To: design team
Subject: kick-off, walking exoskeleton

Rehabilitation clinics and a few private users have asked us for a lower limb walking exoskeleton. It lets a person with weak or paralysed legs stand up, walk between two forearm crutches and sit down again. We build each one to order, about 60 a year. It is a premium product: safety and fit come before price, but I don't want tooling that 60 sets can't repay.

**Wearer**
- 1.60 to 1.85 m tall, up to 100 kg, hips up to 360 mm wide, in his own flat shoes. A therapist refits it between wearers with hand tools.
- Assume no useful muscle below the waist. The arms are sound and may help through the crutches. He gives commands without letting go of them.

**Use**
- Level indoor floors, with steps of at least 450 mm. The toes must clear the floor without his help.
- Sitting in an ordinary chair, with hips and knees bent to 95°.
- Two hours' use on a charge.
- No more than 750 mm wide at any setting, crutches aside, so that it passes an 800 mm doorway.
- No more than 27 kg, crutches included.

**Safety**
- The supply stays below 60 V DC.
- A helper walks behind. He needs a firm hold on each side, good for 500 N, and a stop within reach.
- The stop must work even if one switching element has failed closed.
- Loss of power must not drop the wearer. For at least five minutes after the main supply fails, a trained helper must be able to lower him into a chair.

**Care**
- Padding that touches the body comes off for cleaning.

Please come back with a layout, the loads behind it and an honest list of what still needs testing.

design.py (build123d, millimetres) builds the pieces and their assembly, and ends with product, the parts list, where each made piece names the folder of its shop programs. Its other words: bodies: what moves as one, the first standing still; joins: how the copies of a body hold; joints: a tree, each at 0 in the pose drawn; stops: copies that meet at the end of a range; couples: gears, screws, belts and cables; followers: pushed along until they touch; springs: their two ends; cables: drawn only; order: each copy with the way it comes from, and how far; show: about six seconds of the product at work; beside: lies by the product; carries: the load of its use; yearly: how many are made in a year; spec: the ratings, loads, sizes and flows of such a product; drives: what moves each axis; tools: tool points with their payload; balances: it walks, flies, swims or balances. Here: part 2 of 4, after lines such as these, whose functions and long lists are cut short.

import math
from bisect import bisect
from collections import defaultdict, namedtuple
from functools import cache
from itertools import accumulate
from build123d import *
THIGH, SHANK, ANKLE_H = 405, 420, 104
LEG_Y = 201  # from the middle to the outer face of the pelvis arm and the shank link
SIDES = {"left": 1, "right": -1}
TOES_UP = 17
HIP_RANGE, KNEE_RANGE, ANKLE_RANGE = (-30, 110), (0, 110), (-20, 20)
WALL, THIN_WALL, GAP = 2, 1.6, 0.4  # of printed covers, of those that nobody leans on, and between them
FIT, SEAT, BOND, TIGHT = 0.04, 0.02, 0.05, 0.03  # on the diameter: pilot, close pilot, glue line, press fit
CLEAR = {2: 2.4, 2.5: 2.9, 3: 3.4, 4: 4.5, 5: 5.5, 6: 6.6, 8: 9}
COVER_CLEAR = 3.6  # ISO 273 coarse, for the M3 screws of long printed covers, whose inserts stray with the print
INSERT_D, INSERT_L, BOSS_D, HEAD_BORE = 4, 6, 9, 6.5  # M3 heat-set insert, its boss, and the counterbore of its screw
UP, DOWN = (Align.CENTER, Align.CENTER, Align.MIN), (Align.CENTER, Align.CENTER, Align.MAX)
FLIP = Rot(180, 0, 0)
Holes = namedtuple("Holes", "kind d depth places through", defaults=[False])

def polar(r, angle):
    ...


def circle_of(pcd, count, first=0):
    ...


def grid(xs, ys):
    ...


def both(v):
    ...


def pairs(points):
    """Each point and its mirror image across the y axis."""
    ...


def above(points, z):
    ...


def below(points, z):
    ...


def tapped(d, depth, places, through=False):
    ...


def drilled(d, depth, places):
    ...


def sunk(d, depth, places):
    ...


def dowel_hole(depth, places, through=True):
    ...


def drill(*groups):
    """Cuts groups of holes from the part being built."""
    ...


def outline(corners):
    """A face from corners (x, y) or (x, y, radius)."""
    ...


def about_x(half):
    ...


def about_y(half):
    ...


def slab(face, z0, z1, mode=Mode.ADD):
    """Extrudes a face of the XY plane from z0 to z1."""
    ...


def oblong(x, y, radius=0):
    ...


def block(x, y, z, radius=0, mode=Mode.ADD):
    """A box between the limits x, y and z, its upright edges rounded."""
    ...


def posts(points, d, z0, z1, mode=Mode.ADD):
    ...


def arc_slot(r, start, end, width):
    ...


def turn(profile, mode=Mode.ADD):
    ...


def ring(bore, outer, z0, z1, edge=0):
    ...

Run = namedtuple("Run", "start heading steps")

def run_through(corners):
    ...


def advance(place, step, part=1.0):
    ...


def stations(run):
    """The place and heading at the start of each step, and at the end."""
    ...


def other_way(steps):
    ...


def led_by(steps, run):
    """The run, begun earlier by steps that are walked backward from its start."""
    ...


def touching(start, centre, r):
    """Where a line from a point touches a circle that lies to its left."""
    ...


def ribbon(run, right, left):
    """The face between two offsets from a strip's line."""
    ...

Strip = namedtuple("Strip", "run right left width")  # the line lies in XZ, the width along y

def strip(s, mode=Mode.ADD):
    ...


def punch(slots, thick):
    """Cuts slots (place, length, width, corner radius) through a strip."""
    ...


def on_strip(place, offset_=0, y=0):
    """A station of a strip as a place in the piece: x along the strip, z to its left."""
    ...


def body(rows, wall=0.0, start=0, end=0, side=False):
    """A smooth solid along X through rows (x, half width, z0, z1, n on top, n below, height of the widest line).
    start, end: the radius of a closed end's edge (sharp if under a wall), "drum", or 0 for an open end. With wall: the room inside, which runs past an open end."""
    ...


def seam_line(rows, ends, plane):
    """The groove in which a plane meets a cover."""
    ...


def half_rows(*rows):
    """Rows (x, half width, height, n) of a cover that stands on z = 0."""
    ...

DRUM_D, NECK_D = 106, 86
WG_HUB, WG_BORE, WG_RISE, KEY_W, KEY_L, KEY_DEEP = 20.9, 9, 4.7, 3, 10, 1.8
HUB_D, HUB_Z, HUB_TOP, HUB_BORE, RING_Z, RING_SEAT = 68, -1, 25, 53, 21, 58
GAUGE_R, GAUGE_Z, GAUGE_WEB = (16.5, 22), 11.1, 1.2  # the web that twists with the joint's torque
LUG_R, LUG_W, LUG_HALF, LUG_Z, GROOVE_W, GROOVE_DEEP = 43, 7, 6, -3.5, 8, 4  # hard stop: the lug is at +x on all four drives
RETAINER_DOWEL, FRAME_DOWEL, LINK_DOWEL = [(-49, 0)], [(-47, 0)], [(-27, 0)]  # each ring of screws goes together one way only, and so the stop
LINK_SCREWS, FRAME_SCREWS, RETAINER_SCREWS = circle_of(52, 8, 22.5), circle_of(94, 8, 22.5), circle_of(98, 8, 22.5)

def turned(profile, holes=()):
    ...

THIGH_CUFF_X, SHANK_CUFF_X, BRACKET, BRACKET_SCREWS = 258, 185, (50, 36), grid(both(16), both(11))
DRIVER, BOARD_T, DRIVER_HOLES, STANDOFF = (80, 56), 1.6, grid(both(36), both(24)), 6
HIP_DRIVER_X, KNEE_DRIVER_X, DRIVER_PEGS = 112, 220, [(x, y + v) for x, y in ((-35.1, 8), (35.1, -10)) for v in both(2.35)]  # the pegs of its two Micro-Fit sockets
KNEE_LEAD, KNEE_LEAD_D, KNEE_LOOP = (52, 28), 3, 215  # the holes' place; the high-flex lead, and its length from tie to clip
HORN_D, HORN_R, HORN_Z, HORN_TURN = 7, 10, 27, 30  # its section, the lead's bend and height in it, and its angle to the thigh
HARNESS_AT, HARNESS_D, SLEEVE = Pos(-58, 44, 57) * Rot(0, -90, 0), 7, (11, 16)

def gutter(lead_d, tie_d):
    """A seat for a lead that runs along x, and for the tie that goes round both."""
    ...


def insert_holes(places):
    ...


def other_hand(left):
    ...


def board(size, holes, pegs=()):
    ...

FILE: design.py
def make_driver_board():
    return board(DRIVER, DRIVER_HOLES, DRIVER_PEGS)


def make_lamp():
    with BuildPart() as lamp:
        revolve(Plane.XZ * outline([(0, 0), (2.9, 0), (2.9, 1), (2.5, 1), (2.5, 8.6, 2.4), (0, 8.6)]), Axis.Z)
        block(both(1.5), both(0.25), (-4, 0))
    return lamp.part


def make_cable_sleeve():
    return turned([(HARNESS_D / 2, -SLEEVE[1]), (SLEEVE[0] / 2, -SLEEVE[1], 0.5), (SLEEVE[0] / 2, 0), (7, 0), (7, 2), (4.5, 16), (HARNESS_D / 2, 16)])


# ================================================================ pelvis arm and shank link: x along the link, z outward
ARM_T, ARM_W, ARM_L, ARM_SLOT, ARM_SLOT_R = 12, 44, 196, ((66, 124), both(10)), 8
ARM_SCREWS, PELVIS_STEP, ARM_ROWS = grid((140, 170), both(12)), 15, grid((80, 110), both(16))
HIP_COVER_R, HIP_COVER_Z, HIP_COVER_SCREWS, HIP_PAD = 62, (-29, 3), [polar(48, a) for a in both(45)], ((-14, 34), both(26))
HIP_PAD_SLOT = ((-9, -4), both(20), 2.5)  # along the pad's front edge, and its depth
LINK_T, LINK_R, LINK_END, LINK_HALF = 8, 51, 290, (41, 32)
POCKET_R, POCKET_FLOOR, ARM_POCKET = 5.5, 2, (42, 65, 295, 14, 5)  # the arm's: radius, from and to angle, width and depth
HUB_WINDOW = 38  # through the arm, blind in the link
WIRE_WAY, WIRE_DEEP = ((GAUGE_R[0] - 2, 70), both(1.75), 1.7), 4.5  # for the gauges' lead
POST_W, POST_Z, POST_T, POST_L, POST_SLOT, ANKLE_R = 30, 5, 12, 255, (102, 202), 28
POST_WINDOW, POST_PITCH, POST_SEAT = (55, 84), 10, (14, 2.5)  # the slot's ends stop the post; the washer's spigot drops into one of a row of seats
POST_WASHER = [(4.2, 0.2 - POST_SEAT[1]), (POST_SEAT[0] / 2 - 0.1, 0.2 - POST_SEAT[1], 0.3), (POST_SEAT[0] / 2 - 0.1, 0), (12, 0), (12, 2.5, 0.4), (4.2, 2.5)]
POST_TOP = POST_Z + POST_T
GUIDE_X, GUIDE_HALF, GUIDE_H, POST_SCREW = (212, 284), 21, 9, [(268, 0)]
LINK_RIB = ((74, 232), (28, 31))  # two ribs run into the guide, and stiffen the plate to the side
GUIDE = about_x([(GUIDE_X[0], LINK_RIB[1][0], POCKET_R), *grid(LINK_RIB[0][:1], LINK_RIB[1]), (LINK_RIB[0][1], LINK_RIB[1][1], 2), (LINK_RIB[0][1], GUIDE_HALF, POCKET_R), (GUIDE_X[1], GUIDE_HALF, 2)])
LINK_POCKETS = [(x, both(27.5)) for x in ((78, 100), (110, 163), (175, 195))]
POST_WAY_POCKET, LINK_ARC_POCKET = ((226, 258), both(11)), (42.5, 215, 300, 11)  # the arc keeps clear of the groove's end, which stops the straight knee
LINK_SEAM = ((57, 59), both(48), 0.9), 0.5  # the line across the inner face, and its depth
SHANK_COVER_SCREWS = [(66, -31), (66, 31), (240, -27), (240, 27)]
FOOT_LEAD_D, FOOT_TIE_TURN = 2.4, 45  # the lead to the foot is tied into a gutter on the cover's rear lower boss, with the tie's head toward the link
FOOT_GUTTERS = {s: Pos(SHANK_COVER_SCREWS[-1][0] + BOSS_D / 2, s * 26, 13.5) for s in SIDES.values()}  # each leg's, on the lead
SENSOR, SENSOR_X, SENSOR_HOLES = (40, 52), 89, grid(both(16), both(22))
SENSOR_PLUG = (-15, 12)  # its socket for the lead from the thigh
CLIP_W, CLIP_T, CLIP_BEND, CLIP_HOLE, CLIP_REACH, CLIP_END, CLIP_WASHER = 10, 1.2, 1, 4.4, 9.5, 14.5, (4.3, 9, 0.8)  # nylon P-clip 3 mm, and ISO 7089 M4
CLIP_SCREW, CLIP_TURN, CLIP_LEAD_Z, CLIP_TOP = [(66, 15)], 20, CLIP_T + KNEE_LEAD_D / 2, 2 * CLIP_T + 0.2  # it holds the lead from the thigh on a tangent to the drum
SHANK_ROWS = half_rows((56, 39, 64, 5), (80, 41, 62, 5), (180, 37, 46, 5), (LINK_END, LINK_HALF[1], 28, 5))
SHANK_ENDS = (1, 6)
ARM_HOLES = [sunk(4, ARM_T + HUB_Z, below(LINK_SCREWS, -ARM_T)), drilled(CLEAR[6], ARM_T, above([(x + k, y) for x, y in ARM_SCREWS for k in (0, PELVIS_STEP)], 0)),
             drilled(CLEAR[3], ARM_T, above(ARM_ROWS, 0)), dowel_hole(4, above(LINK_DOWEL, HUB_Z), False), tapped(3, 7.5, below(HIP_COVER_SCREWS, -ARM_T))]
LINK_HOLES = [sunk(4, LINK_T + HUB_Z, below(LINK_SCREWS, -LINK_T)), sunk(3, LINK_T, below(SHANK_COVER_SCREWS, -LINK_T)), tapped(8, LINK_T + POST_Z, above(POST_SCREW, POST_Z), True),
              dowel_hole(4, above(LINK_DOWEL, HUB_Z), False), tapped(4, LINK_T, above(CLIP_SCREW, 0), True),
              tapped(5, LINK_T, above([(SHANK_CUFF_X + x, y) for x, y in BRACKET_SCREWS], 0), True), tapped(3, LINK_T, above([(SENSOR_X + x, y) for x, y in SENSOR_HOLES], 0), True)]
ARM_STOPS, LINK_STOPS = [-90 - a for a in HIP_RANGE], [180 - a for a in KNEE_RANGE]  # where the lug's middle stands at each end of the range, on a left leg


def stop_groove(stops, hand=1):
    start, end = sorted(hand * a for a in stops)
    return arc_slot(LUG_R, start - LUG_HALF, end + LUG_HALF, GROOVE_W)


def hub_seat(stops, floor):
    """The output hub's recess, the stop groove and the way for the lead."""
    posts([(0, 0)], HUB_D, HUB_Z, 0, Mode.SUBTRACT)
    posts([(0, 0)], HUB_WINDOW, floor, 0, Mode.SUBTRACT)
    slab(stop_groove(stops), -GROOVE_DEEP, 0, Mode.SUBTRACT)
    slab(oblong(*WIRE_WAY), -WIRE_DEEP, 0, Mode.SUBTRACT)


@cache
def make_left_pelvis_arm():
    with BuildPart() as arm:
        with BuildSketch(Plane.XY.offset(-ARM_T)) as plan:
            Circle(DRUM_D / 2)
            add(outline(about_x([(0, ARM_W / 2), (ARM_L, ARM_W / 2, 5)])))
            fillet([v for v in plan.vertices() if abs(math.hypot(v.X, v.Y) - DRUM_D / 2) < 0.01 and v.X > 0], 8)
        extrude(amount=ARM_T)
        hub_seat(ARM_STOPS, -ARM_T)
        block(*ARM_SLOT, (-ARM_T, 0), ARM_SLOT_R, Mode.SUBTRACT)
        slab(arc_slot(*ARM_POCKET[:4]), -ARM_T, ARM_POCKET[4] - ARM_T, Mode.SUBTRACT)
        drill(*ARM_HOLES)
    return arm.part


def make_right_pelvis_arm():
    return other_hand(make_left_pelvis_arm())


def make_hip_cover():
    (low, top), r = HIP_COVER_Z, HIP_COVER_R
    with BuildPart() as room:
        revolve(Plane.XZ * outline([(0, top), (0, low + 3 + WALL), (r - 18.5, low + 3 + WALL, 30), (r - WALL, low + 12.4, 7), (r - WALL, top)]), Axis.Z)
        posts(HIP_COVER_SCREWS, BOSS_D + 1, low, -ARM_T, Mode.SUBTRACT)
    with BuildPart() as cover:
        revolve(Plane.XZ * outline([(0, low + 3), (r - 18, low + 3, 32), (r, low + 11, 9), (r, top), (0, top)]), Axis.Z)
        block(*HIP_PAD, (low, low + 6), 5)
        add(room.part, mode=Mode.SUBTRACT)
        block(*HIP_PAD_SLOT[:2], (low, low + HIP_PAD_SLOT[2]), 2, Mode.SUBTRACT)
        block((40, r + 1), both(ARM_W / 2 + 4), (-ARM_T - GAP, top), mode=Mode.SUBTRACT)
        posts(HIP_COVER_SCREWS, HEAD_BORE, low, -ARM_T - WALL, Mode.SUBTRACT)
        posts(HIP_COVER_SCREWS, CLEAR[3], low, -ARM_T, Mode.SUBTRACT)
    return cover.part


@cache
def make_left_shank_link():
    with BuildPart() as link:
        with BuildSketch(Plane.XY.offset(-LINK_T)) as plan:
            Circle(LINK_R)
            add(outline(about_x([(0, LINK_HALF[0]), (80, LINK_HALF[0], 200), (LINK_END, LINK_HALF[1], 5)])))
            fillet([v for v in plan.vertices() if abs(math.hypot(v.X, v.Y) - LINK_R) < 0.01 and v.X > 0], 20)
        extrude(amount=LINK_T)
        slab(outline(GUIDE), 0, GUIDE_H)
        block((0, SHANK), both(POST_W / 2), (POST_Z, GUIDE_H), mode=Mode.SUBTRACT)
        hub_seat(LINK_STOPS, POCKET_FLOOR - LINK_T)
        slab(oblong(*LINK_SEAM[0]), -LINK_T, LINK_SEAM[1] - LINK_T, Mode.SUBTRACT)
        for x, y in LINK_POCKETS:
            block(x, y, (POCKET_FLOOR - LINK_T, 0), POCKET_R, Mode.SUBTRACT)
        block(*POST_WAY_POCKET, (POCKET_FLOOR - LINK_T, POST_Z), POCKET_R, Mode.SUBTRACT)
        slab(arc_slot(*LINK_ARC_POCKET), POCKET_FLOOR - LINK_T, 0, Mode.SUBTRACT)
        drill(*LINK_HOLES)
    return link.part


def make_right_shank_link():
    return other_hand(make_left_shank_link())


def make_shank_cover():
    with BuildPart() as bosses:
        for x, y in SHANK_COVER_SCREWS:
            block((x - BOSS_D / 2, x + BOSS_D / 2), sorted((y - math.copysign(BOSS_D / 2, y), 2 * y)), (0, 2 * INSERT_L), 2)
        add(body(SHANK_ROWS, WALL / 2, *SHANK_ENDS, True), mode=Mode.INTERSECT)
    with BuildPart() as cover:
        add(body(SHANK_ROWS, 0, *SHANK_ENDS, True))
        add(body(SHANK_ROWS, WALL, *SHANK_ENDS, True), mode=Mode.SUBTRACT)
        add(bosses.part)
        add([place * gutter(FOOT_LEAD_D, HORN_D) for place in FOOT_GUTTERS.values()])
        block((LINK_END - 10, SHANK), both(POST_W / 2 + 6), (-1, POST_TOP + GAP), mode=Mode.SUBTRACT)  # for the post and the foot's lead
        block((50, 61), both(26), (-1, 9), mode=Mode.SUBTRACT)  # for the lead from the thigh
        posts(POST_SCREW, 19, 10, 70, Mode.SUBTRACT)
        drill(insert_holes(below(SHANK_COVER_SCREWS, 0)))
    return cover.part


def make_lead_clip():
    """Drawn shut; the lead runs along y, and the screw is at +x."""
    loop, bend = (KNEE_LEAD_D + CLIP_T) / 2, CLIP_BEND + CLIP_T / 2
    fall = math.degrees(math.asin((CLIP_LEAD_Z - CLIP_TOP - CLIP_BEND) / (loop + bend)))
    band = Run((CLIP_END, CLIP_T / 2), 180, [CLIP_END, (-270 - fall, loop), (90 + fall, bend), CLIP_END - polar(loop + bend, fall)[0]])
    with BuildPart() as clip:
        strip(Strip(band, -CLIP_T / 2, CLIP_T / 2, CLIP_W))
        fillet(clip.edges().filter_by(Axis.Z).group_by(Axis.X)[-1], 0.4 * CLIP_W)
        posts([(CLIP_REACH, 0)], CLIP_HOLE, 0, CLIP_TOP, Mode.SUBTRACT)
    return clip.part


def make_sensor_board():
    return board(SENSOR, SENSOR_HOLES)


# ================================================================ ankle: origin on its axis, x down, z outward
PIN_D, PIN_END, PIN_FLANGE, PIN_FLAT, PIN_FILLET, PIN_SCREWS = 16, -50, (32, 3), 3, 2, circle_of(24, 4, 45)
PIN_GROOVE_D, PIN_HOLLOW = 15.2, (8, -3)  # DIN 471; the bore in its flange end, and where that ends
BUSH_D, BUSH_FLANGE, BUSH_L = 18, (24, 1), (12, 7)  # both are seated in the block alone
BARREL_Z, BARREL_D, BARREL_BORE, BARREL_LID, BARREL_L = -25, 28, 18, 4, 102
BARREL_SEAT, BARREL_FLANGE, BARREL_SUNK, BARREL_SCREWS = 26, (36, 16), 1, circle_of(27, 6, 30)  # its foot stands in a recess of the foot plate
BLOCK_H, BLOCK_R, BLOCK_Z, BLOCK_LUG = 26, 17, (-45, POST_Z - BUSH_FLANGE[1]), (29, 10, 12)  # the lugs' reach, half width and thickness
BARREL_SHOULDER = BARREL_L - BLOCK_H
BARREL_SEAM = (BARREL_SHOULDER - 9, BARREL_SHOULDER - 8), 0.2  # the line round it, and its depth

BARREL_KEY_AT, KEYWAY_TO = Pos(0, BARREL_SEAT / 2 - KEY_DEEP, BARREL_L - 2 - KEY_L / 2) * Rot(-90, 0, 0), BARREL_SEAT / 2 + 1.4  # sets the foot's toe-in
STOP_R, STOP_D, STOP_L, STOP_SLOT = 20, 10, 20, (10.4, 9)  # two pins, opposite each other, share the stance load
STOP_PINS = grid(both(STOP_R), [0])
ANKLE_CAP, ANKLE_CAP_SCREWS, CAP_SCREW_SEAT = (23, 20), [(0, -22), (0, 22)], 3
PLUNGER_L, PLUNGER_BORE, SPRING = 48, (12, 42), dict(wire=3.5, outer=17.5, active_coils=6.5, free_length=46)  # it lifts the foot with 3.1 N m when square and 6.4 N m at 20 degrees
RIDGE_R, RIDGE_Y, RIDGE_ROOT = 3, 4.5, 0.5  # two round ridges on the greased plunger bear on the pin's flat, whose edges stay free
SOCKET_D, SOCKET_H = 40, 19
PIN = [(0, PIN_END), ((PIN_D - SEAT) / 2, PIN_END, 0.6), ((PIN_D - SEAT) / 2, BLOCK_Z[0] - 2.1), (PIN_GROOVE_D / 2, BLOCK_Z[0] - 2.1), (PIN_GROOVE_D / 2, BLOCK_Z[0] - 1), ((PIN_D - SEAT) / 2, BLOCK_Z[0] - 1),
       ((PIN_D - SEAT) / 2, POST_TOP), (PIN_FLANGE[0] / 2, POST_TOP), (PIN_FLANGE[0] / 2, POST_TOP + PIN_FLANGE[1], 0.4), (PIN_HOLLOW[0] / 2, POST_TOP + PIN_FLANGE[1]), (PIN_HOLLOW[0] / 2, PIN_HOLLOW[1]), (0, PIN_HOLLOW[1])]
PIN_FLAT_Z, PIN_GROOVE = [BARREL_Z + v for v in both(BARREL_BORE / 2 + PIN_FILLET)], PIN[3:5]
PIN_HOLES = [drilled(CLEAR[3], PIN_FLANGE[1], above(PIN_SCREWS, POST_TOP + PIN_FLANGE[1]))]
POST_HOLES = [Holes("ream", PIN_D, POST_T, below([(0, 0)], POST_Z), True), tapped(3, POST_T, below(PIN_SCREWS, POST_Z), True), drilled(CLEAR[3], POST_T, below(ANKLE_CAP_SCREWS, POST_Z))]
POST_SEATS = [(-x, 0) for x in range(POST_SLOT[0], POST_SLOT[1] + 1, POST_PITCH)]
BLOCK_HOLES = [Holes("ream", BUSH_D, BLOCK_Z[1] - BLOCK_Z[0], above([(0, 0)], BLOCK_Z[1]), True), Holes("ream", STOP_D - TIGHT, BLOCK_LUG[2], above(STOP_PINS, BLOCK_Z[1]), True)]
# the cylinder stands on z = 0 of its own
BARREL = [(BARREL_BORE / 2, 0, 0.5), ((BARREL_FLANGE[0] - FIT) / 2, 0, 0.3), ((BARREL_FLANGE[0] - FIT) / 2, BARREL_FLANGE[1], 0.5), (BARREL_D / 2, BARREL_FLANGE[1], 1), (BARREL_D / 2, BARREL_SEAM[0][0]),
          (BARREL_D / 2 - BARREL_SEAM[1], BARREL_SEAM[0][0]), (BARREL_D / 2 - BARREL_SEAM[1], BARREL_SEAM[0][1]), (BARREL_D / 2, BARREL_SEAM[0][1]), (BARREL_D / 2, BARREL_SHOULDER),
          (BARREL_SEAT / 2 + TIGHT, BARREL_SHOULDER), (BARREL_SEAT / 2 + TIGHT, BARREL_L, 0.6), (0, BARREL_L), (0, BARREL_L - BARREL_LID), (BARREL_BORE / 2, BARREL_L - BARREL_LID)]
BARREL_HOLES = [tapped(5, 12.5, below(BARREL_SCREWS, 0)), Holes("drill", 3, 1.5, above(circle_of(14, 4, 45), BARREL_L)),
                drilled(PIN_D + 1, BARREL_SEAT + 2, [Pos(BARREL_SEAT / 2 + 1, 0, BARREL_L - BLOCK_H / 2) * Rot(0, 90, 0)])]
PLUNGER = [(PLUNGER_BORE[0] / 2, 0), (BARREL_BORE / 2 - FIT, 0, 0.5), (BARREL_BORE / 2 - FIT, PLUNGER_L, 0.5), (0, PLUNGER_L), (0, PLUNGER_BORE[1]), (PLUNGER_BORE[0] / 2, PLUNGER_BORE[1] - 0.3 * PLUNGER_BORE[0])]
COLLAR_STEP = BARREL_FLANGE[1] - BARREL_SUNK + 0.2
SOCKET = [(BARREL_FLANGE[0] / 2 + BOND, 0, 0.3), (SOCKET_D / 2, 0, 0.4), (SOCKET_D / 2, SOCKET_H, 1.5), (BARREL_D / 2 + BOND, SOCKET_H, 0.3), (BARREL_D / 2 + BOND, COLLAR_STEP, 1.2), (BARREL_FLANGE[0] / 2 + BOND, COLLAR_STEP)]


def plunger_travel(angle):
    """How far the pin's flat pushes the plunger at that ankle angle."""
    a, square = math.radians(abs(angle)), PIN_FLAT + RIDGE_R
    return (square + RIDGE_Y * math.sin(a)) / math.cos(a) - square


SPRING_L = BARREL_L - BLOCK_H / 2 - PIN_FLAT - PLUNGER_L - plunger_travel(TOES_UP)


def stop_slots():
    play = math.degrees((STOP_SLOT[0] - STOP_D) / 2 / STOP_R)
    return [arc_slot(STOP_R, a + ANKLE_RANGE[0] + play, a + ANKLE_RANGE[1] - play, STOP_SLOT[0]) for a in (0, 180)]


def post_slots():
    return [oblong((-far - CLEAR[8] / 2, -near + CLEAR[8] / 2), both(CLEAR[8] / 2), CLEAR[8] / 2) for near, far in (POST_SLOT, POST_WINDOW)]


def make_ankle_post():
    w = (POST_W - 0.1) / 2
    with BuildPart() as post:
        with BuildSketch(Plane.XY.offset(POST_Z)) as plan:
            Circle(ANKLE_R)
            add(outline(about_x([(0, w), (-POST_L, w, 5)])))
            fillet([v for v in plan.vertices() if abs(math.hypot(v.X, v.Y) - ANKLE_R) < 0.01 and v.X < 0], 15)
        extrude(amount=POST_T)
        for slot in post_slots():
            slab(slot, POST_Z, POST_TOP, Mode.SUBTRACT)
        for slot in stop_slots():
            slab(slot, POST_Z, POST_Z + STOP_SLOT[1], Mode.SUBTRACT)
        posts(POST_SEATS, POST_SEAT[0], POST_TOP - POST_SEAT[1], POST_TOP, Mode.SUBTRACT)
        posts(ANKLE_CAP_SCREWS, HEAD_BORE, POST_Z, POST_Z + CAP_SCREW_SEAT, Mode.SUBTRACT)
        drill(*POST_HOLES)
    return post.part


def make_post_washer():
    return turned(POST_WASHER)


def make_ankle_pin():
    with BuildPart() as pin:
        turn(PIN)
        extrude(Plane.XZ * oblong((PIN_FLAT, PIN_D), PIN_FLAT_Z, PIN_FILLET), PIN_D, both=True, mode=Mode.SUBTRACT)
        drill(*PIN_HOLES)
    return pin.part


def make_ankle_block():
    reach, half, thick = BLOCK_LUG
    with BuildPart() as piece:
        with BuildSketch(Plane.YZ):
            add(outline(about_y([(BLOCK_R, BLOCK_Z[1], 2), (BLOCK_R, BLOCK_Z[0], 8)])))
            with Locations((0, BARREL_Z)):
                Circle(BARREL_SEAT / 2, mode=Mode.SUBTRACT)
                Rectangle(KEYWAY_TO, KEY_W, align=(Align.MIN, Align.CENTER), mode=Mode.SUBTRACT)
        extrude(amount=BLOCK_H / 2, both=True)
        block(both(reach), both(half), (BLOCK_Z[1] - thick, BLOCK_Z[1]))
        drill(*BLOCK_HOLES)
    return piece.part


def make_ankle_cylinder():
    with BuildPart() as barrel:
        turn(BARREL)
        with BuildSketch(BARREL_KEY_AT):
            SlotOverall(KEY_L, KEY_W, rotation=90)
        extrude(amount=KEY_W, mode=Mode.SUBTRACT)
        drill(*BARREL_HOLES)
    return barrel.part


def make_plunger():
    with BuildPart() as plunger:
        turn(PLUNGER)
        floor, inner, outer = PLUNGER_L - RIDGE_R - RIDGE_ROOT, RIDGE_Y - RIDGE_R, RIDGE_Y + RIDGE_R
        ridge = [(inner, floor, RIDGE_ROOT), (inner, PLUNGER_L, RIDGE_R), (outer, PLUNGER_L, RIDGE_R), (outer, floor, RIDGE_ROOT), (BARREL_BORE, floor), (BARREL_BORE, 2 * PLUNGER_L)]
        extrude(Plane.YZ * outline(about_y(ridge)), BARREL_BORE, both=True, mode=Mode.SUBTRACT)
    return plunger.part


def make_ankle_spring():
    return turned(ring(SPRING["outer"] - 2 * SPRING["wire"], SPRING["outer"], 0, SPRING_L))


def make_ankle_socket():
    return turned(SOCKET)


def make_ankle_cap():
    r, top = ANKLE_CAP[0], POST_TOP + ANKLE_CAP[1]
    with BuildPart() as room:
        turn([(0, POST_TOP), (ANKLE_R - WALL, POST_TOP), (ANKLE_R - WALL, POST_TOP + 7.5), (r - 1.5, top - WALL), (0, top - WALL)])
        for x, y in ANKLE_CAP_SCREWS:
            block(both(BOSS_D / 2), sorted((y - math.copysign(BOSS_D / 2, y), 2 * y)), (POST_TOP, top), 2, Mode.SUBTRACT)
    with BuildPart() as cap:
        revolve(Plane.XZ * outline([(0, top), (r, top, 3), (ANKLE_R, POST_TOP + 8, 10), (ANKLE_R, POST_TOP), (0, POST_TOP)]), Axis.Z)
        add(room.part, mode=Mode.SUBTRACT)
        posts(ANKLE_CAP_SCREWS, 2.3, POST_TOP, POST_TOP + 9, Mode.SUBTRACT)
    return cap.part


def make_bush(length):
    return turned([(PIN_D / 2, 0), (BUSH_FLANGE[0] / 2, 0), (BUSH_FLANGE[0] / 2, -BUSH_FLANGE[1]), (BUSH_D / 2, -BUSH_FLANGE[1]), (BUSH_D / 2, -length, 0.3), (PIN_D / 2, -length)])


# ================================================================ foot: origin on top of the plate below the ankle axis, x forward, +y outward on a left foot
FOOT_Y, PLATE_T, TREAD_T, HEEL_X, HEEL_HALF = 95, 14, 2, -35, 55  # the plate's thickness is set by fatigue at the ankle's screw holes
EAR_Y = LEG_Y + BARREL_Z - FOOT_Y
EAR_SCREWS = [(y, EAR_Y + x) for x, y in BARREL_SCREWS]
SOLE = about_x([(HEEL_X, HEEL_HALF, 5), (42, HEEL_HALF, 60), (68, 49, 60), (150, 54, 70), (194, 0, 38)])
# The shoe stands on a load plate, and that on eight force sensors alone, from heel to toe; a soft rim keeps dirt out of the gap.
# With 1200 N between two rows the plate sags by 1.3 of the 2 mm under it.
PADS, PAD_D, PAD_T, LOAD_T, INSOLE_T, RIM_W = about_x([(-23, 23), (40, 30), (103, 31), (166, 14)]), 16, 2, 2, 1, 3
FOOTBED, FOOTBED_TOP = about_x([(HEEL_X, 46, 6), (68, 46, 200), (150, 52, 68), (192, 0, 36)]), PAD_T + LOAD_T + INSOLE_T
LEAD_X, TRACK_DEEP, SOLE_DEEP = -12, FOOT_LEAD_D - 0.4, PLATE_T - POCKET_FLOOR  # the heel loop is screwed down across the track, and clamps the lead in it
TRACK = ([LEAD_X + v for v in both(1.75)], (8, HEEL_HALF + 9), 1.7)  # for the sensors' lead
SIDE_POCKETS = [[(49, 8, 6), (94, 4, 6), (94, 42, 6), (49, 39, 6)], [(112, 2, 6), (157, 2, 6), (157, 37, 6), (112, 45, 6)]]  # between the sensors' rows; the ribs widen toward the ankle, with the bending
HEEL_POCKETS = [about_x([(-29, 14, 6), (TRACK[0][1], 14, 6)]), [(-12, -44, 6), (31, -44, 6), (31, -7, 6), (-4, -7, 6)]]
SOLE_POCKETS = [*SIDE_POCKETS, *([(x, -y, r) for x, y, r in p] for p in SIDE_POCKETS), *HEEL_POCKETS]
LOOP_T, LOOP_SCREWS, LOOP_BACK, LOOP_FRONT, LOOP_FLARE = 8, grid((-22, 2), both(HEEL_HALF - 4)), -78, 38, (12, 5)  # the flare leads the shoe in
LOOP_SIDE = [(LOOP_FRONT, 0), (LOOP_FRONT, 22, 10), (-10, 30, 30), (-48, 50, 20), (-82, 54), (-82, 28), (-52, 24, 12), (-32, 0)]
LOOP_SLOT, BINDING_AT, BINDING_LEAN, BINDING_H = (both(20), (37, 45)), (18, 14), 45, 118
BINDING_EYE, PIVOT, PIVOT_INSERT = (24, 4), (5.3, 8, 4.2), 6  # each eye turns on a sleeve under a large washer; the M5 insert's outside
FOOT_HOLES = [sunk(3, PLATE_T, below(LOOP_SCREWS, -PLATE_T)), sunk(5, PLATE_T, below(EAR_SCREWS, -PLATE_T))]


@cache
def make_left_foot_plate():
    r = SOCKET_D / 2 + 1
    with BuildPart() as plate:
        slab(outline([(HEEL_X, HEEL_HALF + 2, 15), (-r, EAR_Y + r, r - 3), (r, EAR_Y + r, r), (48, HEEL_HALF - 1, 15), *SOLE[2:]]), -PLATE_T, 0)
        posts([(0, EAR_Y)], BARREL_FLANGE[0], -BARREL_SUNK, 0, Mode.SUBTRACT)
        for pocket in SOLE_POCKETS:
            slab(outline(pocket), -SOLE_DEEP, 0, Mode.SUBTRACT)
        slab(oblong(*TRACK), -TRACK_DEEP, 0, Mode.SUBTRACT)
        drill(*FOOT_HOLES)
    return plate.part


def make_right_foot_plate():
    return other_hand(make_left_foot_plate())


def make_force_sensor():
    return turned([(0, 0), (PAD_D / 2, 0), (PAD_D / 2, 0.3), (PAD_D / 2 - 2, 0.3), (PAD_D / 2 - 2, PAD_T), (0, PAD_T)])


def sheet(corners, thick, rim=0):
    with BuildPart() as piece:
        with BuildSketch():
            add(outline(corners))
            if rim:
                offset(amount=-rim, mode=Mode.SUBTRACT)
        extrude(amount=thick)
    return piece.part


def make_tread():
    return sheet(SOLE, TREAD_T)


def make_sole_rim():
    return sheet(FOOTBED, PAD_T, RIM_W)


def make_load_plate():
    return sheet(FOOTBED, LOAD_T)


def make_insole():
    return sheet(FOOTBED, INSOLE_T)


def binding_places(y):
    return [Pos(BINDING_AT[0], s * y, BINDING_AT[1]) * Rot(-s * 90, 0, 0) for s in (-1, 1)]


def make_heel_loop():
    inner = HEEL_HALF - LOOP_T
    with BuildPart() as loop:
        slab(outline(about_x([(LOOP_FRONT, HEEL_HALF), (LOOP_BACK, HEEL_HALF, 54)])), 0, 60)
        slab(outline(about_x([(LOOP_FRONT, inner + LOOP_FLARE[1]), (LOOP_FRONT - LOOP_FLARE[0], inner, 10), (LOOP_BACK + 6, inner, 46)])), 0, 60, Mode.SUBTRACT)
        extrude(Plane.XZ * outline(LOOP_SIDE), 60, both=True, mode=Mode.INTERSECT)
        (y0, y1), (z0, z1) = LOOP_SLOT
        extrude(Plane.YZ * outline([(y0, z0, 3.9), (y1, z0, 3.9), (y1, z1, 3.9), (y0, z1, 3.9)]), 90, dir=(-1, 0, 0), mode=Mode.SUBTRACT)
        drill(insert_holes(below(LOOP_SCREWS, 0)), drilled(PIVOT_INSERT, LOOP_T + 1, binding_places(HEEL_HALF)))
    return loop.part


def make_binding():
    """A padded ratchet strap; z runs from its pivots over the instep."""
    w, (eye, thick) = HEEL_HALF, BINDING_EYE
    arch = Run((w, 0), 90, [BINDING_H - 48, (90, 48), 2 * w - 96, (90, 48), BINDING_H - 48])
    pad = Run((w, BINDING_H - 62), 90, [14, (90, 48), 2 * w - 96, (90, 48), 14])
    with BuildPart() as binding:
        strip(Strip(arch, -2.5, 0, 18))
        strip(Strip(pad, -1, 8, 48))
        fillet(binding.edges().filter_by(Axis.X).filter_by(lambda e: abs(abs(e.center().Y) - 24) < 0.1 and e.center().Z < BINDING_H - 60), 12)
        for s in (-1, 1):
            block(sorted((s * (w + 2), s * (w + 11))), both(12), (42, 76), 3)  # ratchet and length catch
            with Locations(Pos(s * w, 0, 0) * Rot(0, s * 90, 0)):
                Cylinder(eye / 2, thick, align=UP)
                Cylinder(PIVOT[1] / 2 + 0.1, thick, align=UP, mode=Mode.SUBTRACT)
    return binding.part


# ================================================================ cuffs: x round the leg toward the long wing, y along it, z toward the leg
Cuff = namedtuple("Cuff", "radius thick short long housed rise reach lap push")  # roll radius, band, wings and housing in degrees, bracket height, the strap's corners, its hook tape, and the leg's N at the knee's peak torque
THIGH_CUFF = Cuff(70, 5, 22, 125, 50, 43, [(-64, 152, 60)], 150, 730)
SHANK_CUFF = Cuff(46, 4, 25, 125, 112, 24, [(-52, 122, 45)], 115, 580)  # the shin leans on the long wing at every step, while the ankle lies on its stop
BAND_H, BAND_FLAT, TAB, LINER_T, LINER_H = 80, 36, 22, 8, 88
WEB_T, WEB_W, WIDE_WEB, BAR, SLOT_W = 1.5, 25, 50, 6, 8
EYE_TAB, EYE_CORNER = (19, 66), 5  # each end of a band steps in to an eye for the strap: its length and height
HOOK_T, STITCHED, JOG = 1.5, 1.5 * WIDE_WEB, (30, 3)  # the shut tape, the box-stitched lap, and the bends that bring an end back onto the strap
BRACKET_HOLLOW = about_x([(23, 6, 5.5), (11.5, 6, 3), (11.5, 16, 5.5), (-11.5, 16, 5.5), (-11.5, 6, 3), (-23, 6, 5.5)])
HOUSING_ROWS, HOUSING_SEAT, HOUSING_SCREW_Y = [(-44, 4), (-36, 9), (0, 13), (36, 9), (44, 4)], 5, 33  # height and bulge
HOUSING_HOLLOW = [(-38.5, 5.5), (-33, 8), (0, 11), (33, 8), (38.5, 5.5)]


def cuff_run(c, long=None, tab=TAB):
    steps = [tab, (c.short, c.radius), BAND_FLAT, (long or c.long, c.radius), tab]
    start = advance(advance(Pos(-BAND_FLAT / 2, 0), steps[1], -1), -tab)
    return Run(tuple(start.position)[:2], -c.short, steps if tab else steps[1:-1])


def band_strip(c):
    return Strip(cuff_run(c), 0, c.thick, BAND_H)


def liner_strip(c):
    return Strip(cuff_run(c, tab=TAB - EYE_TAB[0]), c.thick, c.thick + LINER_T, LINER_H)


def strap_middle(c):
    """From the short wing's bar, round the leg, to the long wing's."""
    at = stations(cuff_run(c))
    spot = lambda place, x: tuple((place * Pos(x, c.thick + WEB_T / 2)).position)[:2]
    return run_through([spot(at[0], BAR), (*spot(at[0], -27), 16), *c.reach, (*spot(at[-1], 42), 30), spot(at[-1], -BAR)])


def folded_back(c, steps, gap, lap):
    """The steps of an end that comes round its bar, drops to a gap over the strap's own steps, and follows them for a lap: those of the drop, and those of the lap."""
    angle, r = JOG
    a, way = math.radians(angle), math.copysign(1, steps[1][0])
    slope = (c.thick - gap - 2 * r * (1 - math.cos(a))) / math.sin(a)
    drop, out = [BAR + 1, (way * angle, r), slope, (-way * angle, r)], []
    for step in [steps[0] - BAR - 1 - 2 * r * math.sin(a) - slope * math.cos(a), *steps[1:]]:
        radius = isinstance(step, tuple) and step[1] + WEB_T + gap
        length = math.radians(abs(step[0])) * radius if radius else step
        part = min(1, lap / length)
        out.append((step[0] * part, radius) if radius else step * part)
        if (lap := lap - length) <= 0:
            return drop, out


def strap_ends(c):
    """The stitched end and the tail, each from the strap's middle outward."""
    middle, r = strap_middle(c).steps, (c.thick + WEB_T) / 2
    stitched, tail = folded_back(c, middle, 0.02, STITCHED), folded_back(c, other_way(middle)[::-1], HOOK_T, c.lap)
    return [(-180, r), *stitched[0], *stitched[1]], ([(180, r), *tail[0]], tail[1])


def strap_strip(c):
    """Loop-faced webbing, stitched round the short wing's bar; its tail is drawn through the long wing's eye and pressed onto the strap."""
    middle, (stitched, (eye, lap)) = strap_middle(c), strap_ends(c)
    return Strip(led_by(stitched, middle._replace(steps=[*middle.steps, *eye, *lap])), -WEB_T / 2, WEB_T / 2, WIDE_WEB)


def hook_strip(c):
    middle, (_, (eye, lap)) = strap_middle(c), strap_ends(c)
    start = stations(middle._replace(steps=[*middle.steps, *eye]))[-1]
    return Strip(Run(tuple(start.position)[:2], start.orientation.Z, lap), WEB_T / 2, WEB_T / 2 + HOOK_T, WIDE_WEB)


def housing_screws(c):
    run = cuff_run(c)
    at = stations(run)
    return [on_strip(p, 0, y) * FLIP for p in (advance(at[1], run.steps[1], 0.35), advance(at[3], run.steps[3], (c.housed - 480 / c.radius) / c.long)) for y in both(HOUSING_SCREW_Y)]


def band_holes(c):
    return [tapped(3, c.thick + 0.1, housing_screws(c), True), drilled(CLEAR[5], c.thick, above([(y, x) for x, y in BRACKET_SCREWS], c.thick))]


def band_ends(c):
    """Each end of a band, with x along it toward the middle."""
    at = stations(cuff_run(c))
    return [on_strip(at[0]), on_strip(at[-1]) * Rot(0, 0, 180)]


def band_slots(c):
    return [(end * Pos(BAR + SLOT_W / 2, 0), SLOT_W, WIDE_WEB + 4, 2) for end in band_ends(c)]


def eye_offcut():
    """What is cut from a band's end round its eye."""
    (length, high), half = EYE_TAB, BAND_H / 2 + 1
    eye = [(length + 2, half), (length - 7, high / 2, EYE_CORNER), (0, high / 2, EYE_CORNER)]
    return outline([*about_x(eye), (-1, -half), (-1, half)])


def cuff_band(c):
    with BuildPart() as band:
        strip(band_strip(c))
        for end in band_ends(c):
            extrude(end * eye_offcut(), c.thick + 1, both=True, mode=Mode.SUBTRACT)
        punch(band_slots(c), c.thick)
        drill(*band_holes(c))
    return band.part


def cuff_housing(c):
    run, hollow = cuff_run(c, c.housed, 0), cuff_run(c._replace(short=c.short - 3), c.housed - 3, 0)
    with BuildPart() as room:
        loft([Plane.XZ.offset(y) * ribbon(hollow, -bulge, 1) for y, bulge in HOUSING_HOLLOW], ruled=True)
        with Locations(*housing_screws(c)):
            Cylinder(BOSS_D / 2 + 1.5, 30, mode=Mode.SUBTRACT)
    with BuildPart() as housing:
        loft([Plane.XZ.offset(y) * ribbon(run, -bulge, 2) for y, bulge in HOUSING_ROWS])
        strip(Strip(cuff_run(c), 0, 10, 2 * LINER_H), Mode.SUBTRACT)
        add(room.part, mode=Mode.SUBTRACT)
        block(both(BRACKET[1] / 2 + GAP), both(BRACKET[0] / 2 + GAP), (-20, 1), 4, Mode.SUBTRACT)
        drill(drilled(HEAD_BORE, 8, [p * Pos(0, 0, HOUSING_SEAT + 8) for p in housing_screws(c)]), drilled(CLEAR[3], HOUSING_SEAT + 1, [p * Pos(0, 0, HOUSING_SEAT) for p in housing_screws(c)]))
    return housing.part


def bracket_holes(c):
    return [drilled(CLEAR[5], c.rise, above(BRACKET_SCREWS, c.rise))]


def cuff_bracket(c):
    with BuildPart() as bracket:
        block(both(BRACKET[0] / 2), both(BRACKET[1] / 2), (0, c.rise), 4)
        slab(outline(BRACKET_HOLLOW), 0, c.rise, Mode.SUBTRACT)
        drill(*bracket_holes(c))
    return bracket.part


def bent(s, holes=()):
    with BuildPart() as piece:
        strip(s)
        drill(*holes)
    return piece.part


def make_thigh_band():
    return cuff_band(THIGH_CUFF)


def make_shank_band():
    return cuff_band(SHANK_CUFF)


def make_thigh_cuff_housing():
    return cuff_housing(THIGH_CUFF)


def make_shank_cuff_housing():
    return cuff_housing(SHANK_CUFF)


def make_thigh_bracket():
    return cuff_bracket(THIGH_CUFF)


def make_shank_bracket():
    return cuff_bracket(SHANK_CUFF)


def make_thigh_liner():
    return bent(liner_strip(THIGH_CUFF))


def make_shank_liner():
    return bent(liner_strip(SHANK_CUFF))


def make_thigh_strap():
    return bent(strap_strip(THIGH_CUFF))


def make_shank_strap():
    return bent(strap_strip(SHANK_CUFF))


def make_hook_tape(c):
    return bent(hook_strip(c))


# ================================================================ pack: origin on the back plate's face at hip height, x to the left, y up, z forward
PACK_X, BACK_T = -200, 3
BACK_PLATE = about_y([(80, -38, 20), (112, -24, 20), (204, -24, 12), (212, 35, 40), (201, 99, 20), (211, 135, 2), (178, 144, 8), (162, 215, 200), (157, 300, 300), (160, 397, 4), (187, 410, 2), (163, 492, 40)])
BACK_WINDOWS = [(sorted(s * v for v in x), y) for x, y in (((51, 95), (76, 228)), ((51, 126), (162, 228)), ((68, 108), (236, 258)), ((50, 90), (-10, 32)), ((51, 76), (334, 384))) for s in (-1, 1)]
BACK_WINDOWS += [(both(21), y) for y in ((30, 272), (288, 445))]
BEAM_L, BEAM_T = 404, 12
BEAM_POCKETS = [(both(22), both(12)), *((sorted(s * v for v in x), both(half)) for x, half in (((48, 120), 12), ((125, 197), 5.75)) for s in (-1, 1))]
CORNER_X, CORNER_T, CORNER_L, CORNER_SCREWS = 120, 12, 70, grid((132, 162), both(12))
CORNER_OUT = LEG_Y - ARM_T
RAIL, RAIL_X, RAIL_Y, RAIL_FOOT, RAIL_SCREWS = (20, 20, 2.5), 35, (-21, 440), both(12), (40, 280, 425)  # the spine's channels
RAIL_HEEL, CLINCH_HOLE = (28, 8), 5.4  # where a channel's thick floor ends, and its thickness; the hole of an M4 self-clinching nut
HANDLE_D, HANDLE_WALL, HANDLE_IN = 20, 1.5, 28
HANDLE_TOP, HANDLE_SLANT, HANDLE_BOW = (174, 404), -64, (-42, 372)
GRIP, GRIP_SCREWS = (58, 28, 24), [(37, 0), (50, -7), (50, 7)]  # the handles' sockets
HANDLE = Run(tuple(Vector(*HANDLE_TOP) - Vector(*polar(HANDLE_IN, HANDLE_SLANT)))[:2], HANDLE_SLANT, [HANDLE_IN, HANDLE_BOW, HANDLE_IN])
LUMBAR = [(0, [(80, -38, 30), (150, 105, 40), (118, 298, 14)]), (52, [(72, -35, 30), (136, 103, 40), (110, 294, 14)]), (65, [(62, -24, 26), (122, 100, 36), (98, 282, 10)])]  # heights and half outlines
SHOULDER = [(0, [(75, 299, 6), (98, 395, 25), (55, 468, 12)]), (26, [(71, 299, 6), (92, 395, 25), (50, 464, 12)]), (35, [(64, 304, 6), (84, 394, 22), (43, 457, 9)])]
LUMBAR_FACE, SHOULDER_FACE = LUMBAR[-1][0], SHOULDER[-1][0]
LUMBAR_SCREWS, SHOULDER_SCREWS = pairs([(90, 268), (80, 45)]), pairs([(60, 322), (60, 412)])
LUMBAR_HOLES, BELT_Y, BELT_SLOT = pairs([(15, 268), (15, 238), (33, 63)]), 120, (103, 14, 70)
LUMBAR_BLENDS, SHOULDER_BLENDS = (24, 12), (8, 6)  # between the facets
BELT_SCREWS = pairs([(33, BELT_Y)])
RIB_X, RIBS = 48.5, [(35, 82), (158, 270)]  # carry the face to the plate
# The belt only passes the lumbar cover. It runs through both legs of a metal bracket, which is screwed to the back plate.
HAT_T, HAT_W, HAT_X, HAT_FOOT, HAT_EYE_Z, HAT_EYE = 2, 72, 98, 20, 48.5, (5, WIDE_WEB + 2, 1)
BELT_LOAD = 500  # N, when the wearer sags into the belt with half his weight
HAT_TOP, HAT_SCREWS = LUMBAR_FACE - WALL - HAT_T / 2, grid(both(HAT_X + 13), both(24))
TOP_PAD = (about_y([(44, 385, 8), (90, 487, 25), (0, 545, 110)]), 34, pairs([(42, 470), (42, 488)]))  # outline, thickness, holes
MID_PAD = (about_y([(59, 176, 28), (59, 302, 28)]), 20, pairs([(24, 209), (24, 243), (24, 277)]))
LOW_PAD = (about_y([(83, 48, 30), (83, 145, 10)]), 20, BELT_SCREWS + LUMBAR_HOLES[-2:])
PAD_EDGE, PAD_HOLE, HANGER_SCREWS = 6, 5, pairs([(39, 458), (39, 481)])
HANGER = ((50, 442, 560), (28, 535), 2)  # the hanging loop's half width, foot and top; its opening; its thickness
# the rear covers have x up, y to the left and z rearward from the plate
BATTERY_ROWS, BATTERY_ENDS = half_rows((-34, 122, 49, 4), (5, 146, 65, 4.2), (50, 158, 81, 4.5), (110, 158, 96, 4.5), (200, 157, 105, 4.5), (264, 155, 100, 4.5)), (16, 12)
CONTROL_ROWS, CONTROL_ENDS = half_rows((264 + GAP, 152, 91, 4.5), (330, 151, 95, 4.5), (400, 151, 95, 4.5), (490, 150, 89, 4.5)), (0, 26)
BATTERY_SEAM, CONTROL_SEAM = Plane.YZ.offset(120), Plane.XY.offset(78)
BATTERY_LUGS, CONTROL_LUGS, LUG_H = pairs([(148, 44), (148, 150), (147, 238)]), pairs([(143, 300), (143, 380), (70, 481)]), 10
RECESS, RECESS_Z, PANEL_D, PANEL_Y = ((414, 462), both(72)), 76, 16, (0, 34, 58, -54)  # for the stop button, which stands proud of the cover, the switch, the charging socket and, alone on its side, the release key
KEY_SWITCH_DEEP = 36
PORT_D, PORT_AT, PORT_T = 20, (62, 160, 32), 2  # GX20 socket
GAUGE_PORT_D, GAUGE_PORT_AT = 12, (30, 158, 28)  # GX12 socket for the hip's gauges
GX = {20: (24, 13, 8.5, 17), 16: (19, 11.5, 7.5, 13.2), 12: (15, 9.5, 6.5, 9.6)}  # flange, length before and behind the panel's back, and bore
GX_PLUG = {20: (23.5, 21, 46, HARNESS_D), 12: (15, 13, 35, 2)}  # ring, body, reach from the panel's back, and cable
BATTERY, BATTERY_Y, FOAM_T, FOAM_SET, TRAY_T, TRAY_FOOT = (144, 134, 70), 152, 6, 4, 1.5, 20
TRAY_W, TRAY_TAB, TRAY_WINDOW = 128, (60, 20), (44, 90)  # a tab at each open end holds the battery sideways: its width and depth
TRAY_ROOF_WINDOW = (104, 84)
MAIN, MAIN_Y, MAIN_HOLES = (110, 150), 350, grid(both(45), both(66))
PANEL_PLUGS, RESERVE_PLUG = (0, 28, 46, -54), (8, -69)  # where the panel's leads and the reserve's are plugged into it
TRAY_SCREWS = grid(both(BATTERY[0] / 2 + 14), both(56))

DUMP, DUMP_AT, DUMP_FOOT, DUMP_HOLES = (50, 16, 16), (340, 105), (29, 3), [(-19.85, -10.7), (19.85, 10.7)]  # the chopper's resistor, cooled by the back plate
RESERVE, RESERVE_AT, RESERVE_EAR, RESERVE_HOLES = (76, 32, 24), (350, -108), (10, 3), grid(both(43), [0])  # the cells that feed the release when the battery cannot
ANTENNA, ANTENNA_AT = (0.3, 40, 10), Pos(RECESS[0][0] - WALL, 30, RECESS_Z + 2)
# the shoulder straps lie in planes that lean in at the top; x forward, z up
STRAP_AT, STRAP_LEAN, STRAP_SCREWS, SHOULDER_PAD = (115, 470), 8.5, (8, -350), (55, 4)
CHEST_X, CHEST_Z, BELT_FRONT = 62, 515, 310
BUCKLE_BAR, BUCKLE_T = {WEB_W: 24, WIDE_WEB: 34}, 3  # from a buckle's middle to its bars, and the thickness of all bars that webbing runs round
ANCHOR_BAR, ANCHOR_T, LOCK_BARS, LOCK_DOWN, STRAP_TAIL = (18, 3.2), 2, 16, 50, 90  # an anchor's bar from its screw and over the plate; the ladder lock's bars, and its way below the pad
EYE_R = (BUCKLE_T + WEB_T) / 2
EYE = [(-180, EYE_R), 8, (-30, 3), 4.35, (30, 3), 20]  # round a bar and back onto the webbing, where it is stitched
STRAP_BARS = [(PACK_X + ANCHOR_BAR[1], z + ANCHOR_BAR[0]) for z in STRAP_SCREWS]
STRAP_BENDS = [(-125, 120, 80), (-45, 178, 60), (CHEST_X, 120, 70), (CHEST_X, -20, 120), (25, -105, 40)]
STRAP = run_through([touching(STRAP_BENDS[0], STRAP_BARS[0], EYE_R), *STRAP_BENDS, touching(STRAP_BENDS[-1], STRAP_BARS[1], EYE_R)])
STRAP_DOWN = STRAP.heading + sum(step[0] for step in STRAP.steps[1::2])  # the heading of its last stretch


def grip_places():
    """The four handle sockets, mouth at the origin."""
    at = stations(HANDLE)
    left = [(*tuple(at[1].position)[:2], HANDLE_SLANT + 180), (*tuple(at[2].position)[:2], HANDLE_SLANT + HANDLE_BOW[0])]
    return [Pos(s * x, y, -BACK_T) * Rot(0, 0, a if s > 0 else 180 - a) for s in (1, -1) for x, y, a in left]


def strap_screws():
    return pairs([(STRAP_AT[0] - v * math.sin(math.radians(STRAP_LEAN)), STRAP_AT[1] + v * math.cos(math.radians(STRAP_LEAN))) for v in STRAP_SCREWS])


GRIP_SPOTS = [tuple((p * Pos(*v)).position)[:2] for p in grip_places() for v in GRIP_SCREWS]
HAT_SPOTS = [(x, BELT_Y + y) for x, y in HAT_SCREWS]
WIDTH_HOLES = pairs([(x + k, y) for x, y in CORNER_SCREWS for k in (0, PELVIS_STEP)] + [(x + 2 * PELVIS_STEP, y) for x, y in CORNER_SCREWS[2:]])
BACK_CUT = [(CLEAR[6], WIDTH_HOLES), (CLEAR[5], grid(both(RAIL_X), RAIL_FOOT)), (CLEAR[4], GRIP_SPOTS + HAT_SPOTS), (COVER_CLEAR, LUMBAR_SCREWS + SHOULDER_SCREWS + BATTERY_LUGS + CONTROL_LUGS)]
REAR_NUTS, FRONT_NUTS = grid(both(RAIL_X), RAIL_SCREWS) + strap_screws() + HANGER_SCREWS, [(y, BATTERY_Y + x) for x, y in TRAY_SCREWS]
BACK_HOLES = [drilled(CLINCH_HOLE, BACK_T, above(REAR_NUTS + FRONT_NUTS, 0)),
              tapped(3, BACK_T, above([(at[1] + y, at[0] + x) for at, holes in (((MAIN_Y, 0), MAIN_HOLES), (DUMP_AT, DUMP_HOLES), (RESERVE_AT, RESERVE_HOLES)) for x, y in holes], 0), True)]
BEAM_HOLES = [tapped(6, BEAM_T, above(WIDTH_HOLES, BEAM_T), True), tapped(5, BEAM_T, above(grid(both(RAIL_X), RAIL_FOOT), BEAM_T), True)]
CORNER_HOLES = [drilled(CLEAR[6], CORNER_T, below(CORNER_SCREWS, 0)), tapped(6, CORNER_T, [Pos(CORNER_OUT, y, -x - PACK_X) * Rot(0, 90, 0) for x, y in ARM_SCREWS], True)]
RAIL_HOLES = [drilled(CLEAR[5], RAIL_HEEL[1], below(grid([0], RAIL_FOOT), 0)), drilled(CLEAR[4], RAIL[2], below(grid([0], RAIL_SCREWS), 0))]
GRIP_HOLES = [tapped(4, 10.5, above(GRIP_SCREWS, 0))]
GRIP_BORE, GRIP_SEAT = Pos(0, 0, -GRIP[2] / 2) * Rot(0, -90, 0), (HANDLE_D + 0.2, HANDLE_IN + 0.5)


def back_plate_outline():
    with BuildSketch() as plan:
        add(outline(BACK_PLATE))
        for x, y in BACK_WINDOWS:
            with Locations((sum(x) / 2, sum(y) / 2)):
                RectangleRounded(x[1] - x[0], y[1] - y[0], 10, mode=Mode.SUBTRACT)
        for d, points in BACK_CUT:
            with Locations(*points):
                Circle(d / 2, mode=Mode.SUBTRACT)
    return plan.sketch


def make_back_plate():
    with BuildPart() as plate:
        slab(back_plate_outline(), -BACK_T, 0)
        drill(*BACK_HOLES)
    return plate.part


def make_pelvis_beam():
    with BuildPart() as beam:
        block(both(BEAM_L / 2), both(ARM_W / 2), (0, BEAM_T), 6)
        for x, y in BEAM_POCKETS:
            block(x, y, (POCKET_FLOOR, BEAM_T), POCKET_R, Mode.SUBTRACT)
        drill(*BEAM_HOLES)
    return beam.part


def make_pelvis_corner():
    inner = CORNER_OUT - CORNER_T
    with BuildPart() as corner:
        extrude(Plane.XZ * outline([(CORNER_X, 0), (CORNER_OUT, 0, 3), (CORNER_OUT, CORNER_L), (inner, CORNER_L, 3), (inner, CORNER_T, 8.5), (CORNER_X, CORNER_T, 3)]), ARM_W / 2, both=True)
        drill(*CORNER_HOLES)
    return corner.part


def rail_channels():
    """The channel over the heel and beyond it, each with its floor."""
    inside, end = both(RAIL[0] / 2 - RAIL[2]), RAIL_Y[1] + 10
    return [(oblong(inside, (RAIL_Y[0] - 10, end), POCKET_R), RAIL_HEEL[1]), (oblong(inside, (RAIL_HEEL[0], end), POCKET_R), RAIL[2])]


def make_spine_rail():
    w, h, _ = RAIL
    with BuildPart() as rail:
        block(both(w / 2), RAIL_Y, (0, h))
        for channel, floor in rail_channels():
            slab(channel, floor, h, Mode.SUBTRACT)
        drill(*RAIL_HOLES)
    return rail.part


def make_handle():
    at = stations(HANDLE)
    with BuildPart() as handle:
        with BuildLine() as path:
            Line(at[0].position, at[1].position)
            ThreePointArc(at[1].position, advance(at[1], HANDLE_BOW, 0.5).position, at[2].position)
            Line(at[2].position, at[3].position)
        with BuildSketch(at[0] * Rot(0, 90, 0)):
            Circle(HANDLE_D / 2)
            Circle(HANDLE_D / 2 - HANDLE_WALL, mode=Mode.SUBTRACT)
        sweep(path=path.line)
    return handle.part


def make_handle_socket():
    with BuildPart() as socket:
        slab(outline(about_x([(0, GRIP[1] / 2, 1), (GRIP[0], GRIP[1] / 2, 7)])), -GRIP[2], 0)
        with Locations(GRIP_BORE):
            Cylinder(GRIP_SEAT[0] / 2, GRIP_SEAT[1], align=DOWN, mode=Mode.SUBTRACT)
        drill(*GRIP_HOLES)
    return socket.part


def inset(corners, by):
    """A convex, counter-clockwise outline drawn in by a wall."""
    spots, out = [Vector(*c[:2]) for c in corners], []
    for k, (p, c) in enumerate(zip(spots, corners)):
        a, b = (spots[k - 1] - p).normalized(), (spots[(k + 1) % len(spots)] - p).normalized()
        out.append((*tuple(p + (a + b).normalized() * (by / math.sin(math.radians(a.get_angle(b)) / 2)))[:2], c[2] - by))
    return out


def faceted(levels, blends, wall=0):
    """A box through levels of outlines, its facets blended. With wall: the room inside."""
    heights = [z - drop for (z, _), drop in zip(levels, (0, wall / 2, wall))]
    with BuildPart() as box:
        loft([Pos(0, 0, z) * outline(inset(about_y(half), wall)) for z, (_, half) in zip(heights, levels)], ruled=True)
        for z, radius in zip(heights[1:], blends):
            fillet(box.edges().filter_by(lambda e: abs((e @ 0).Z - z) + abs((e @ 1).Z - z) < 0.001), radius - wall)
    return box.part


def front_cover(levels, blends, screws, rail_at):
    """A faceted box on the plate's face, notched where the spine rails pass."""
    face = levels[-1][0]
    with BuildPart() as cover:
        add(faceted(levels, blends))
        add(faceted(levels, blends, WALL), mode=Mode.SUBTRACT)
        posts(screws, BOSS_D, 0, face - 1)
        for x in both(RAIL_X):
            block([x + v for v in both(RAIL[0] / 2 + 1)], [rail_at + v for v in both(8)], (0, RAIL[1] + 1), mode=Mode.SUBTRACT)
        drill(insert_holes(below(screws, 0)))
    return cover.part


def make_lumbar_cover():
    x, w, h = BELT_SLOT
    with BuildPart() as cover:
        add(front_cover(LUMBAR, LUMBAR_BLENDS, LUMBAR_SCREWS, LUMBAR[0][1][-1][1]))
        for middle, span in grid(both(RIB_X), RIBS):
            block([middle + v for v in both(WALL / 2)], span, (0, LUMBAR_FACE - 1))
        for middle in both(x):
            block([middle + v for v in both(w / 2)], [BELT_Y + v for v in both(h / 2)], (LUMBAR_FACE - 5, LUMBAR_FACE + 1), w / 2 - 0.5, Mode.SUBTRACT)
        posts(LUMBAR_HOLES + BELT_SCREWS, CLEAR[4], LUMBAR_FACE - 5, LUMBAR_FACE, Mode.SUBTRACT)
    return cover.part


def make_shoulder_cover():
    with BuildPart() as cover:
        add(front_cover(SHOULDER, SHOULDER_BLENDS, SHOULDER_SCREWS, SHOULDER[0][1][0][1]))
        block(both(HANGER[0][0] + 1), (HANGER[0][1], HANGER[0][2]), (0, HANGER[2] + GAP), mode=Mode.SUBTRACT)
    return cover.part


def rear_lugs(rows, ends, points):
    """Screw lugs that reach out to the nearest wall."""
    with BuildPart() as lugs:
        for y, x in points:
            block((x - 5, x + (15 if abs(y) < 100 else 5)), sorted((y - math.copysign(5, y), y + math.copysign(15 if abs(y) > 100 else 5, y))), (0, LUG_H), 2)
        add(body(rows, WALL / 2, *ends, True), mode=Mode.INTERSECT)
    return lugs.part


def port_places(at=PORT_AT):
    return [Pos(at[0], s * at[1], at[2]) * Rot(-s * 90, 0, 0) for s in SIDES.values()]


def panel_places():
    return [Pos(sum(RECESS[0]) / 2, y, RECESS_Z) for y in PANEL_Y]


def make_battery_cover():
    top = BATTERY_ROWS[-1][0]
    with BuildPart() as cover:
        add(body(BATTERY_ROWS, 0, *BATTERY_ENDS, True))
        add(seam_line(BATTERY_ROWS, BATTERY_ENDS, BATTERY_SEAM), mode=Mode.SUBTRACT)
        add(body(BATTERY_ROWS, THIN_WALL, *BATTERY_ENDS, True), mode=Mode.SUBTRACT)
        add(rear_lugs(BATTERY_ROWS, BATTERY_ENDS, BATTERY_LUGS))
        for d, at, boss, room in ((PORT_D, PORT_AT, 34, 29), (GAUGE_PORT_D, GAUGE_PORT_AT, 23, 18)):
            with Locations(*port_places(at)):
                Cylinder(boss / 2, 10, align=DOWN)
                Cylinder(d / 2 + 0.1, 20, align=DOWN, mode=Mode.SUBTRACT)
            drill(drilled(room, 20, [p * Pos(0, 0, -PORT_T) for p in port_places(at)]))
        drill(insert_holes(below([(x, y) for y, x in BATTERY_LUGS], 0)))
        block(both(ARM_W / 2 + GAP), both(BEAM_L), (-1, BEAM_T + GAP), mode=Mode.SUBTRACT)
        block((top - 8, top + 1), both(75), (-1, 34), mode=Mode.SUBTRACT)  # way for the cables
    return cover.part


def make_control_cover():
    def hollows(grow):
        with BuildPart() as room:
            block((RECESS[0][0] - grow, RECESS[0][1] + grow), both(RECESS[1][1] + grow), (RECESS_Z - grow, 120), 12 + grow)
            with Locations(*[REAR_IN_PACK.inverse() * p * Pos(GRIP[0] / 2, 0, -GRIP[2] / 2) for p in grip_places()[::2]]):
                Box(*(v + 2 * (grow + 0.6) for v in GRIP))
        return room.part

    with BuildPart() as room:
        add(body(CONTROL_ROWS, THIN_WALL, *CONTROL_ENDS, True))
        add(hollows(WALL), mode=Mode.SUBTRACT)
    with BuildPart() as cover:
        add(body(CONTROL_ROWS, 0, *CONTROL_ENDS, True))
        add(seam_line(CONTROL_ROWS, CONTROL_ENDS, CONTROL_SEAM), mode=Mode.SUBTRACT)
        add(room.part, mode=Mode.SUBTRACT)
        add(hollows(0), mode=Mode.SUBTRACT)
        add(rear_lugs(CONTROL_ROWS, CONTROL_ENDS, CONTROL_LUGS))
        drill(drilled(PANEL_D + 0.2, WALL + 1, panel_places()), insert_holes(below([(x, y) for y, x in CONTROL_LUGS], 0)))
    return cover.part


REAR_IN_PACK = Plane((0, 0, -BACK_T), x_dir=(0, 1, 0), z_dir=(0, 0, -1)).location
TRAY_TOP, TRAY_SIDE = FOAM_SET + BATTERY[2] + TRAY_T / 2, (BATTERY[0] + TRAY_T) / 2 + 0.3
TRAY = Strip(run_through([(-TRAY_SIDE - TRAY_FOOT, TRAY_T / 2), *[(s * TRAY_SIDE, z, 1.5 * TRAY_T) for s, z in ((-1, TRAY_T / 2), (-1, TRAY_TOP), (1, TRAY_TOP), (1, TRAY_T / 2))],
                          (TRAY_SIDE + TRAY_FOOT, TRAY_T / 2)]), -TRAY_T / 2, TRAY_T / 2, TRAY_W)
TAB_Y = (BATTERY[1] + TRAY_T) / 2 + 0.3
TRAY_WINDOWS = [(Pos(0, 0, TRAY_TOP), *TRAY_ROOF_WINDOW, 6), *((Pos(x, 0, TRAY_TOP / 2) * Rot(0, 90, 0), *TRAY_WINDOW, 6) for x in both(TRAY_SIDE))]
TRAY_TABS = TRAY._replace(run=run_through(about_y([(TAB_Y, TRAY_TOP - TRAY_TAB[1]), (TAB_Y, TRAY_TOP, 1.5 * TRAY_T)])[::-1]), width=TRAY_TAB[0])
TRAY_HOLES = [drilled(CLEAR[4], TRAY_T, above(TRAY_SCREWS, TRAY_T))]
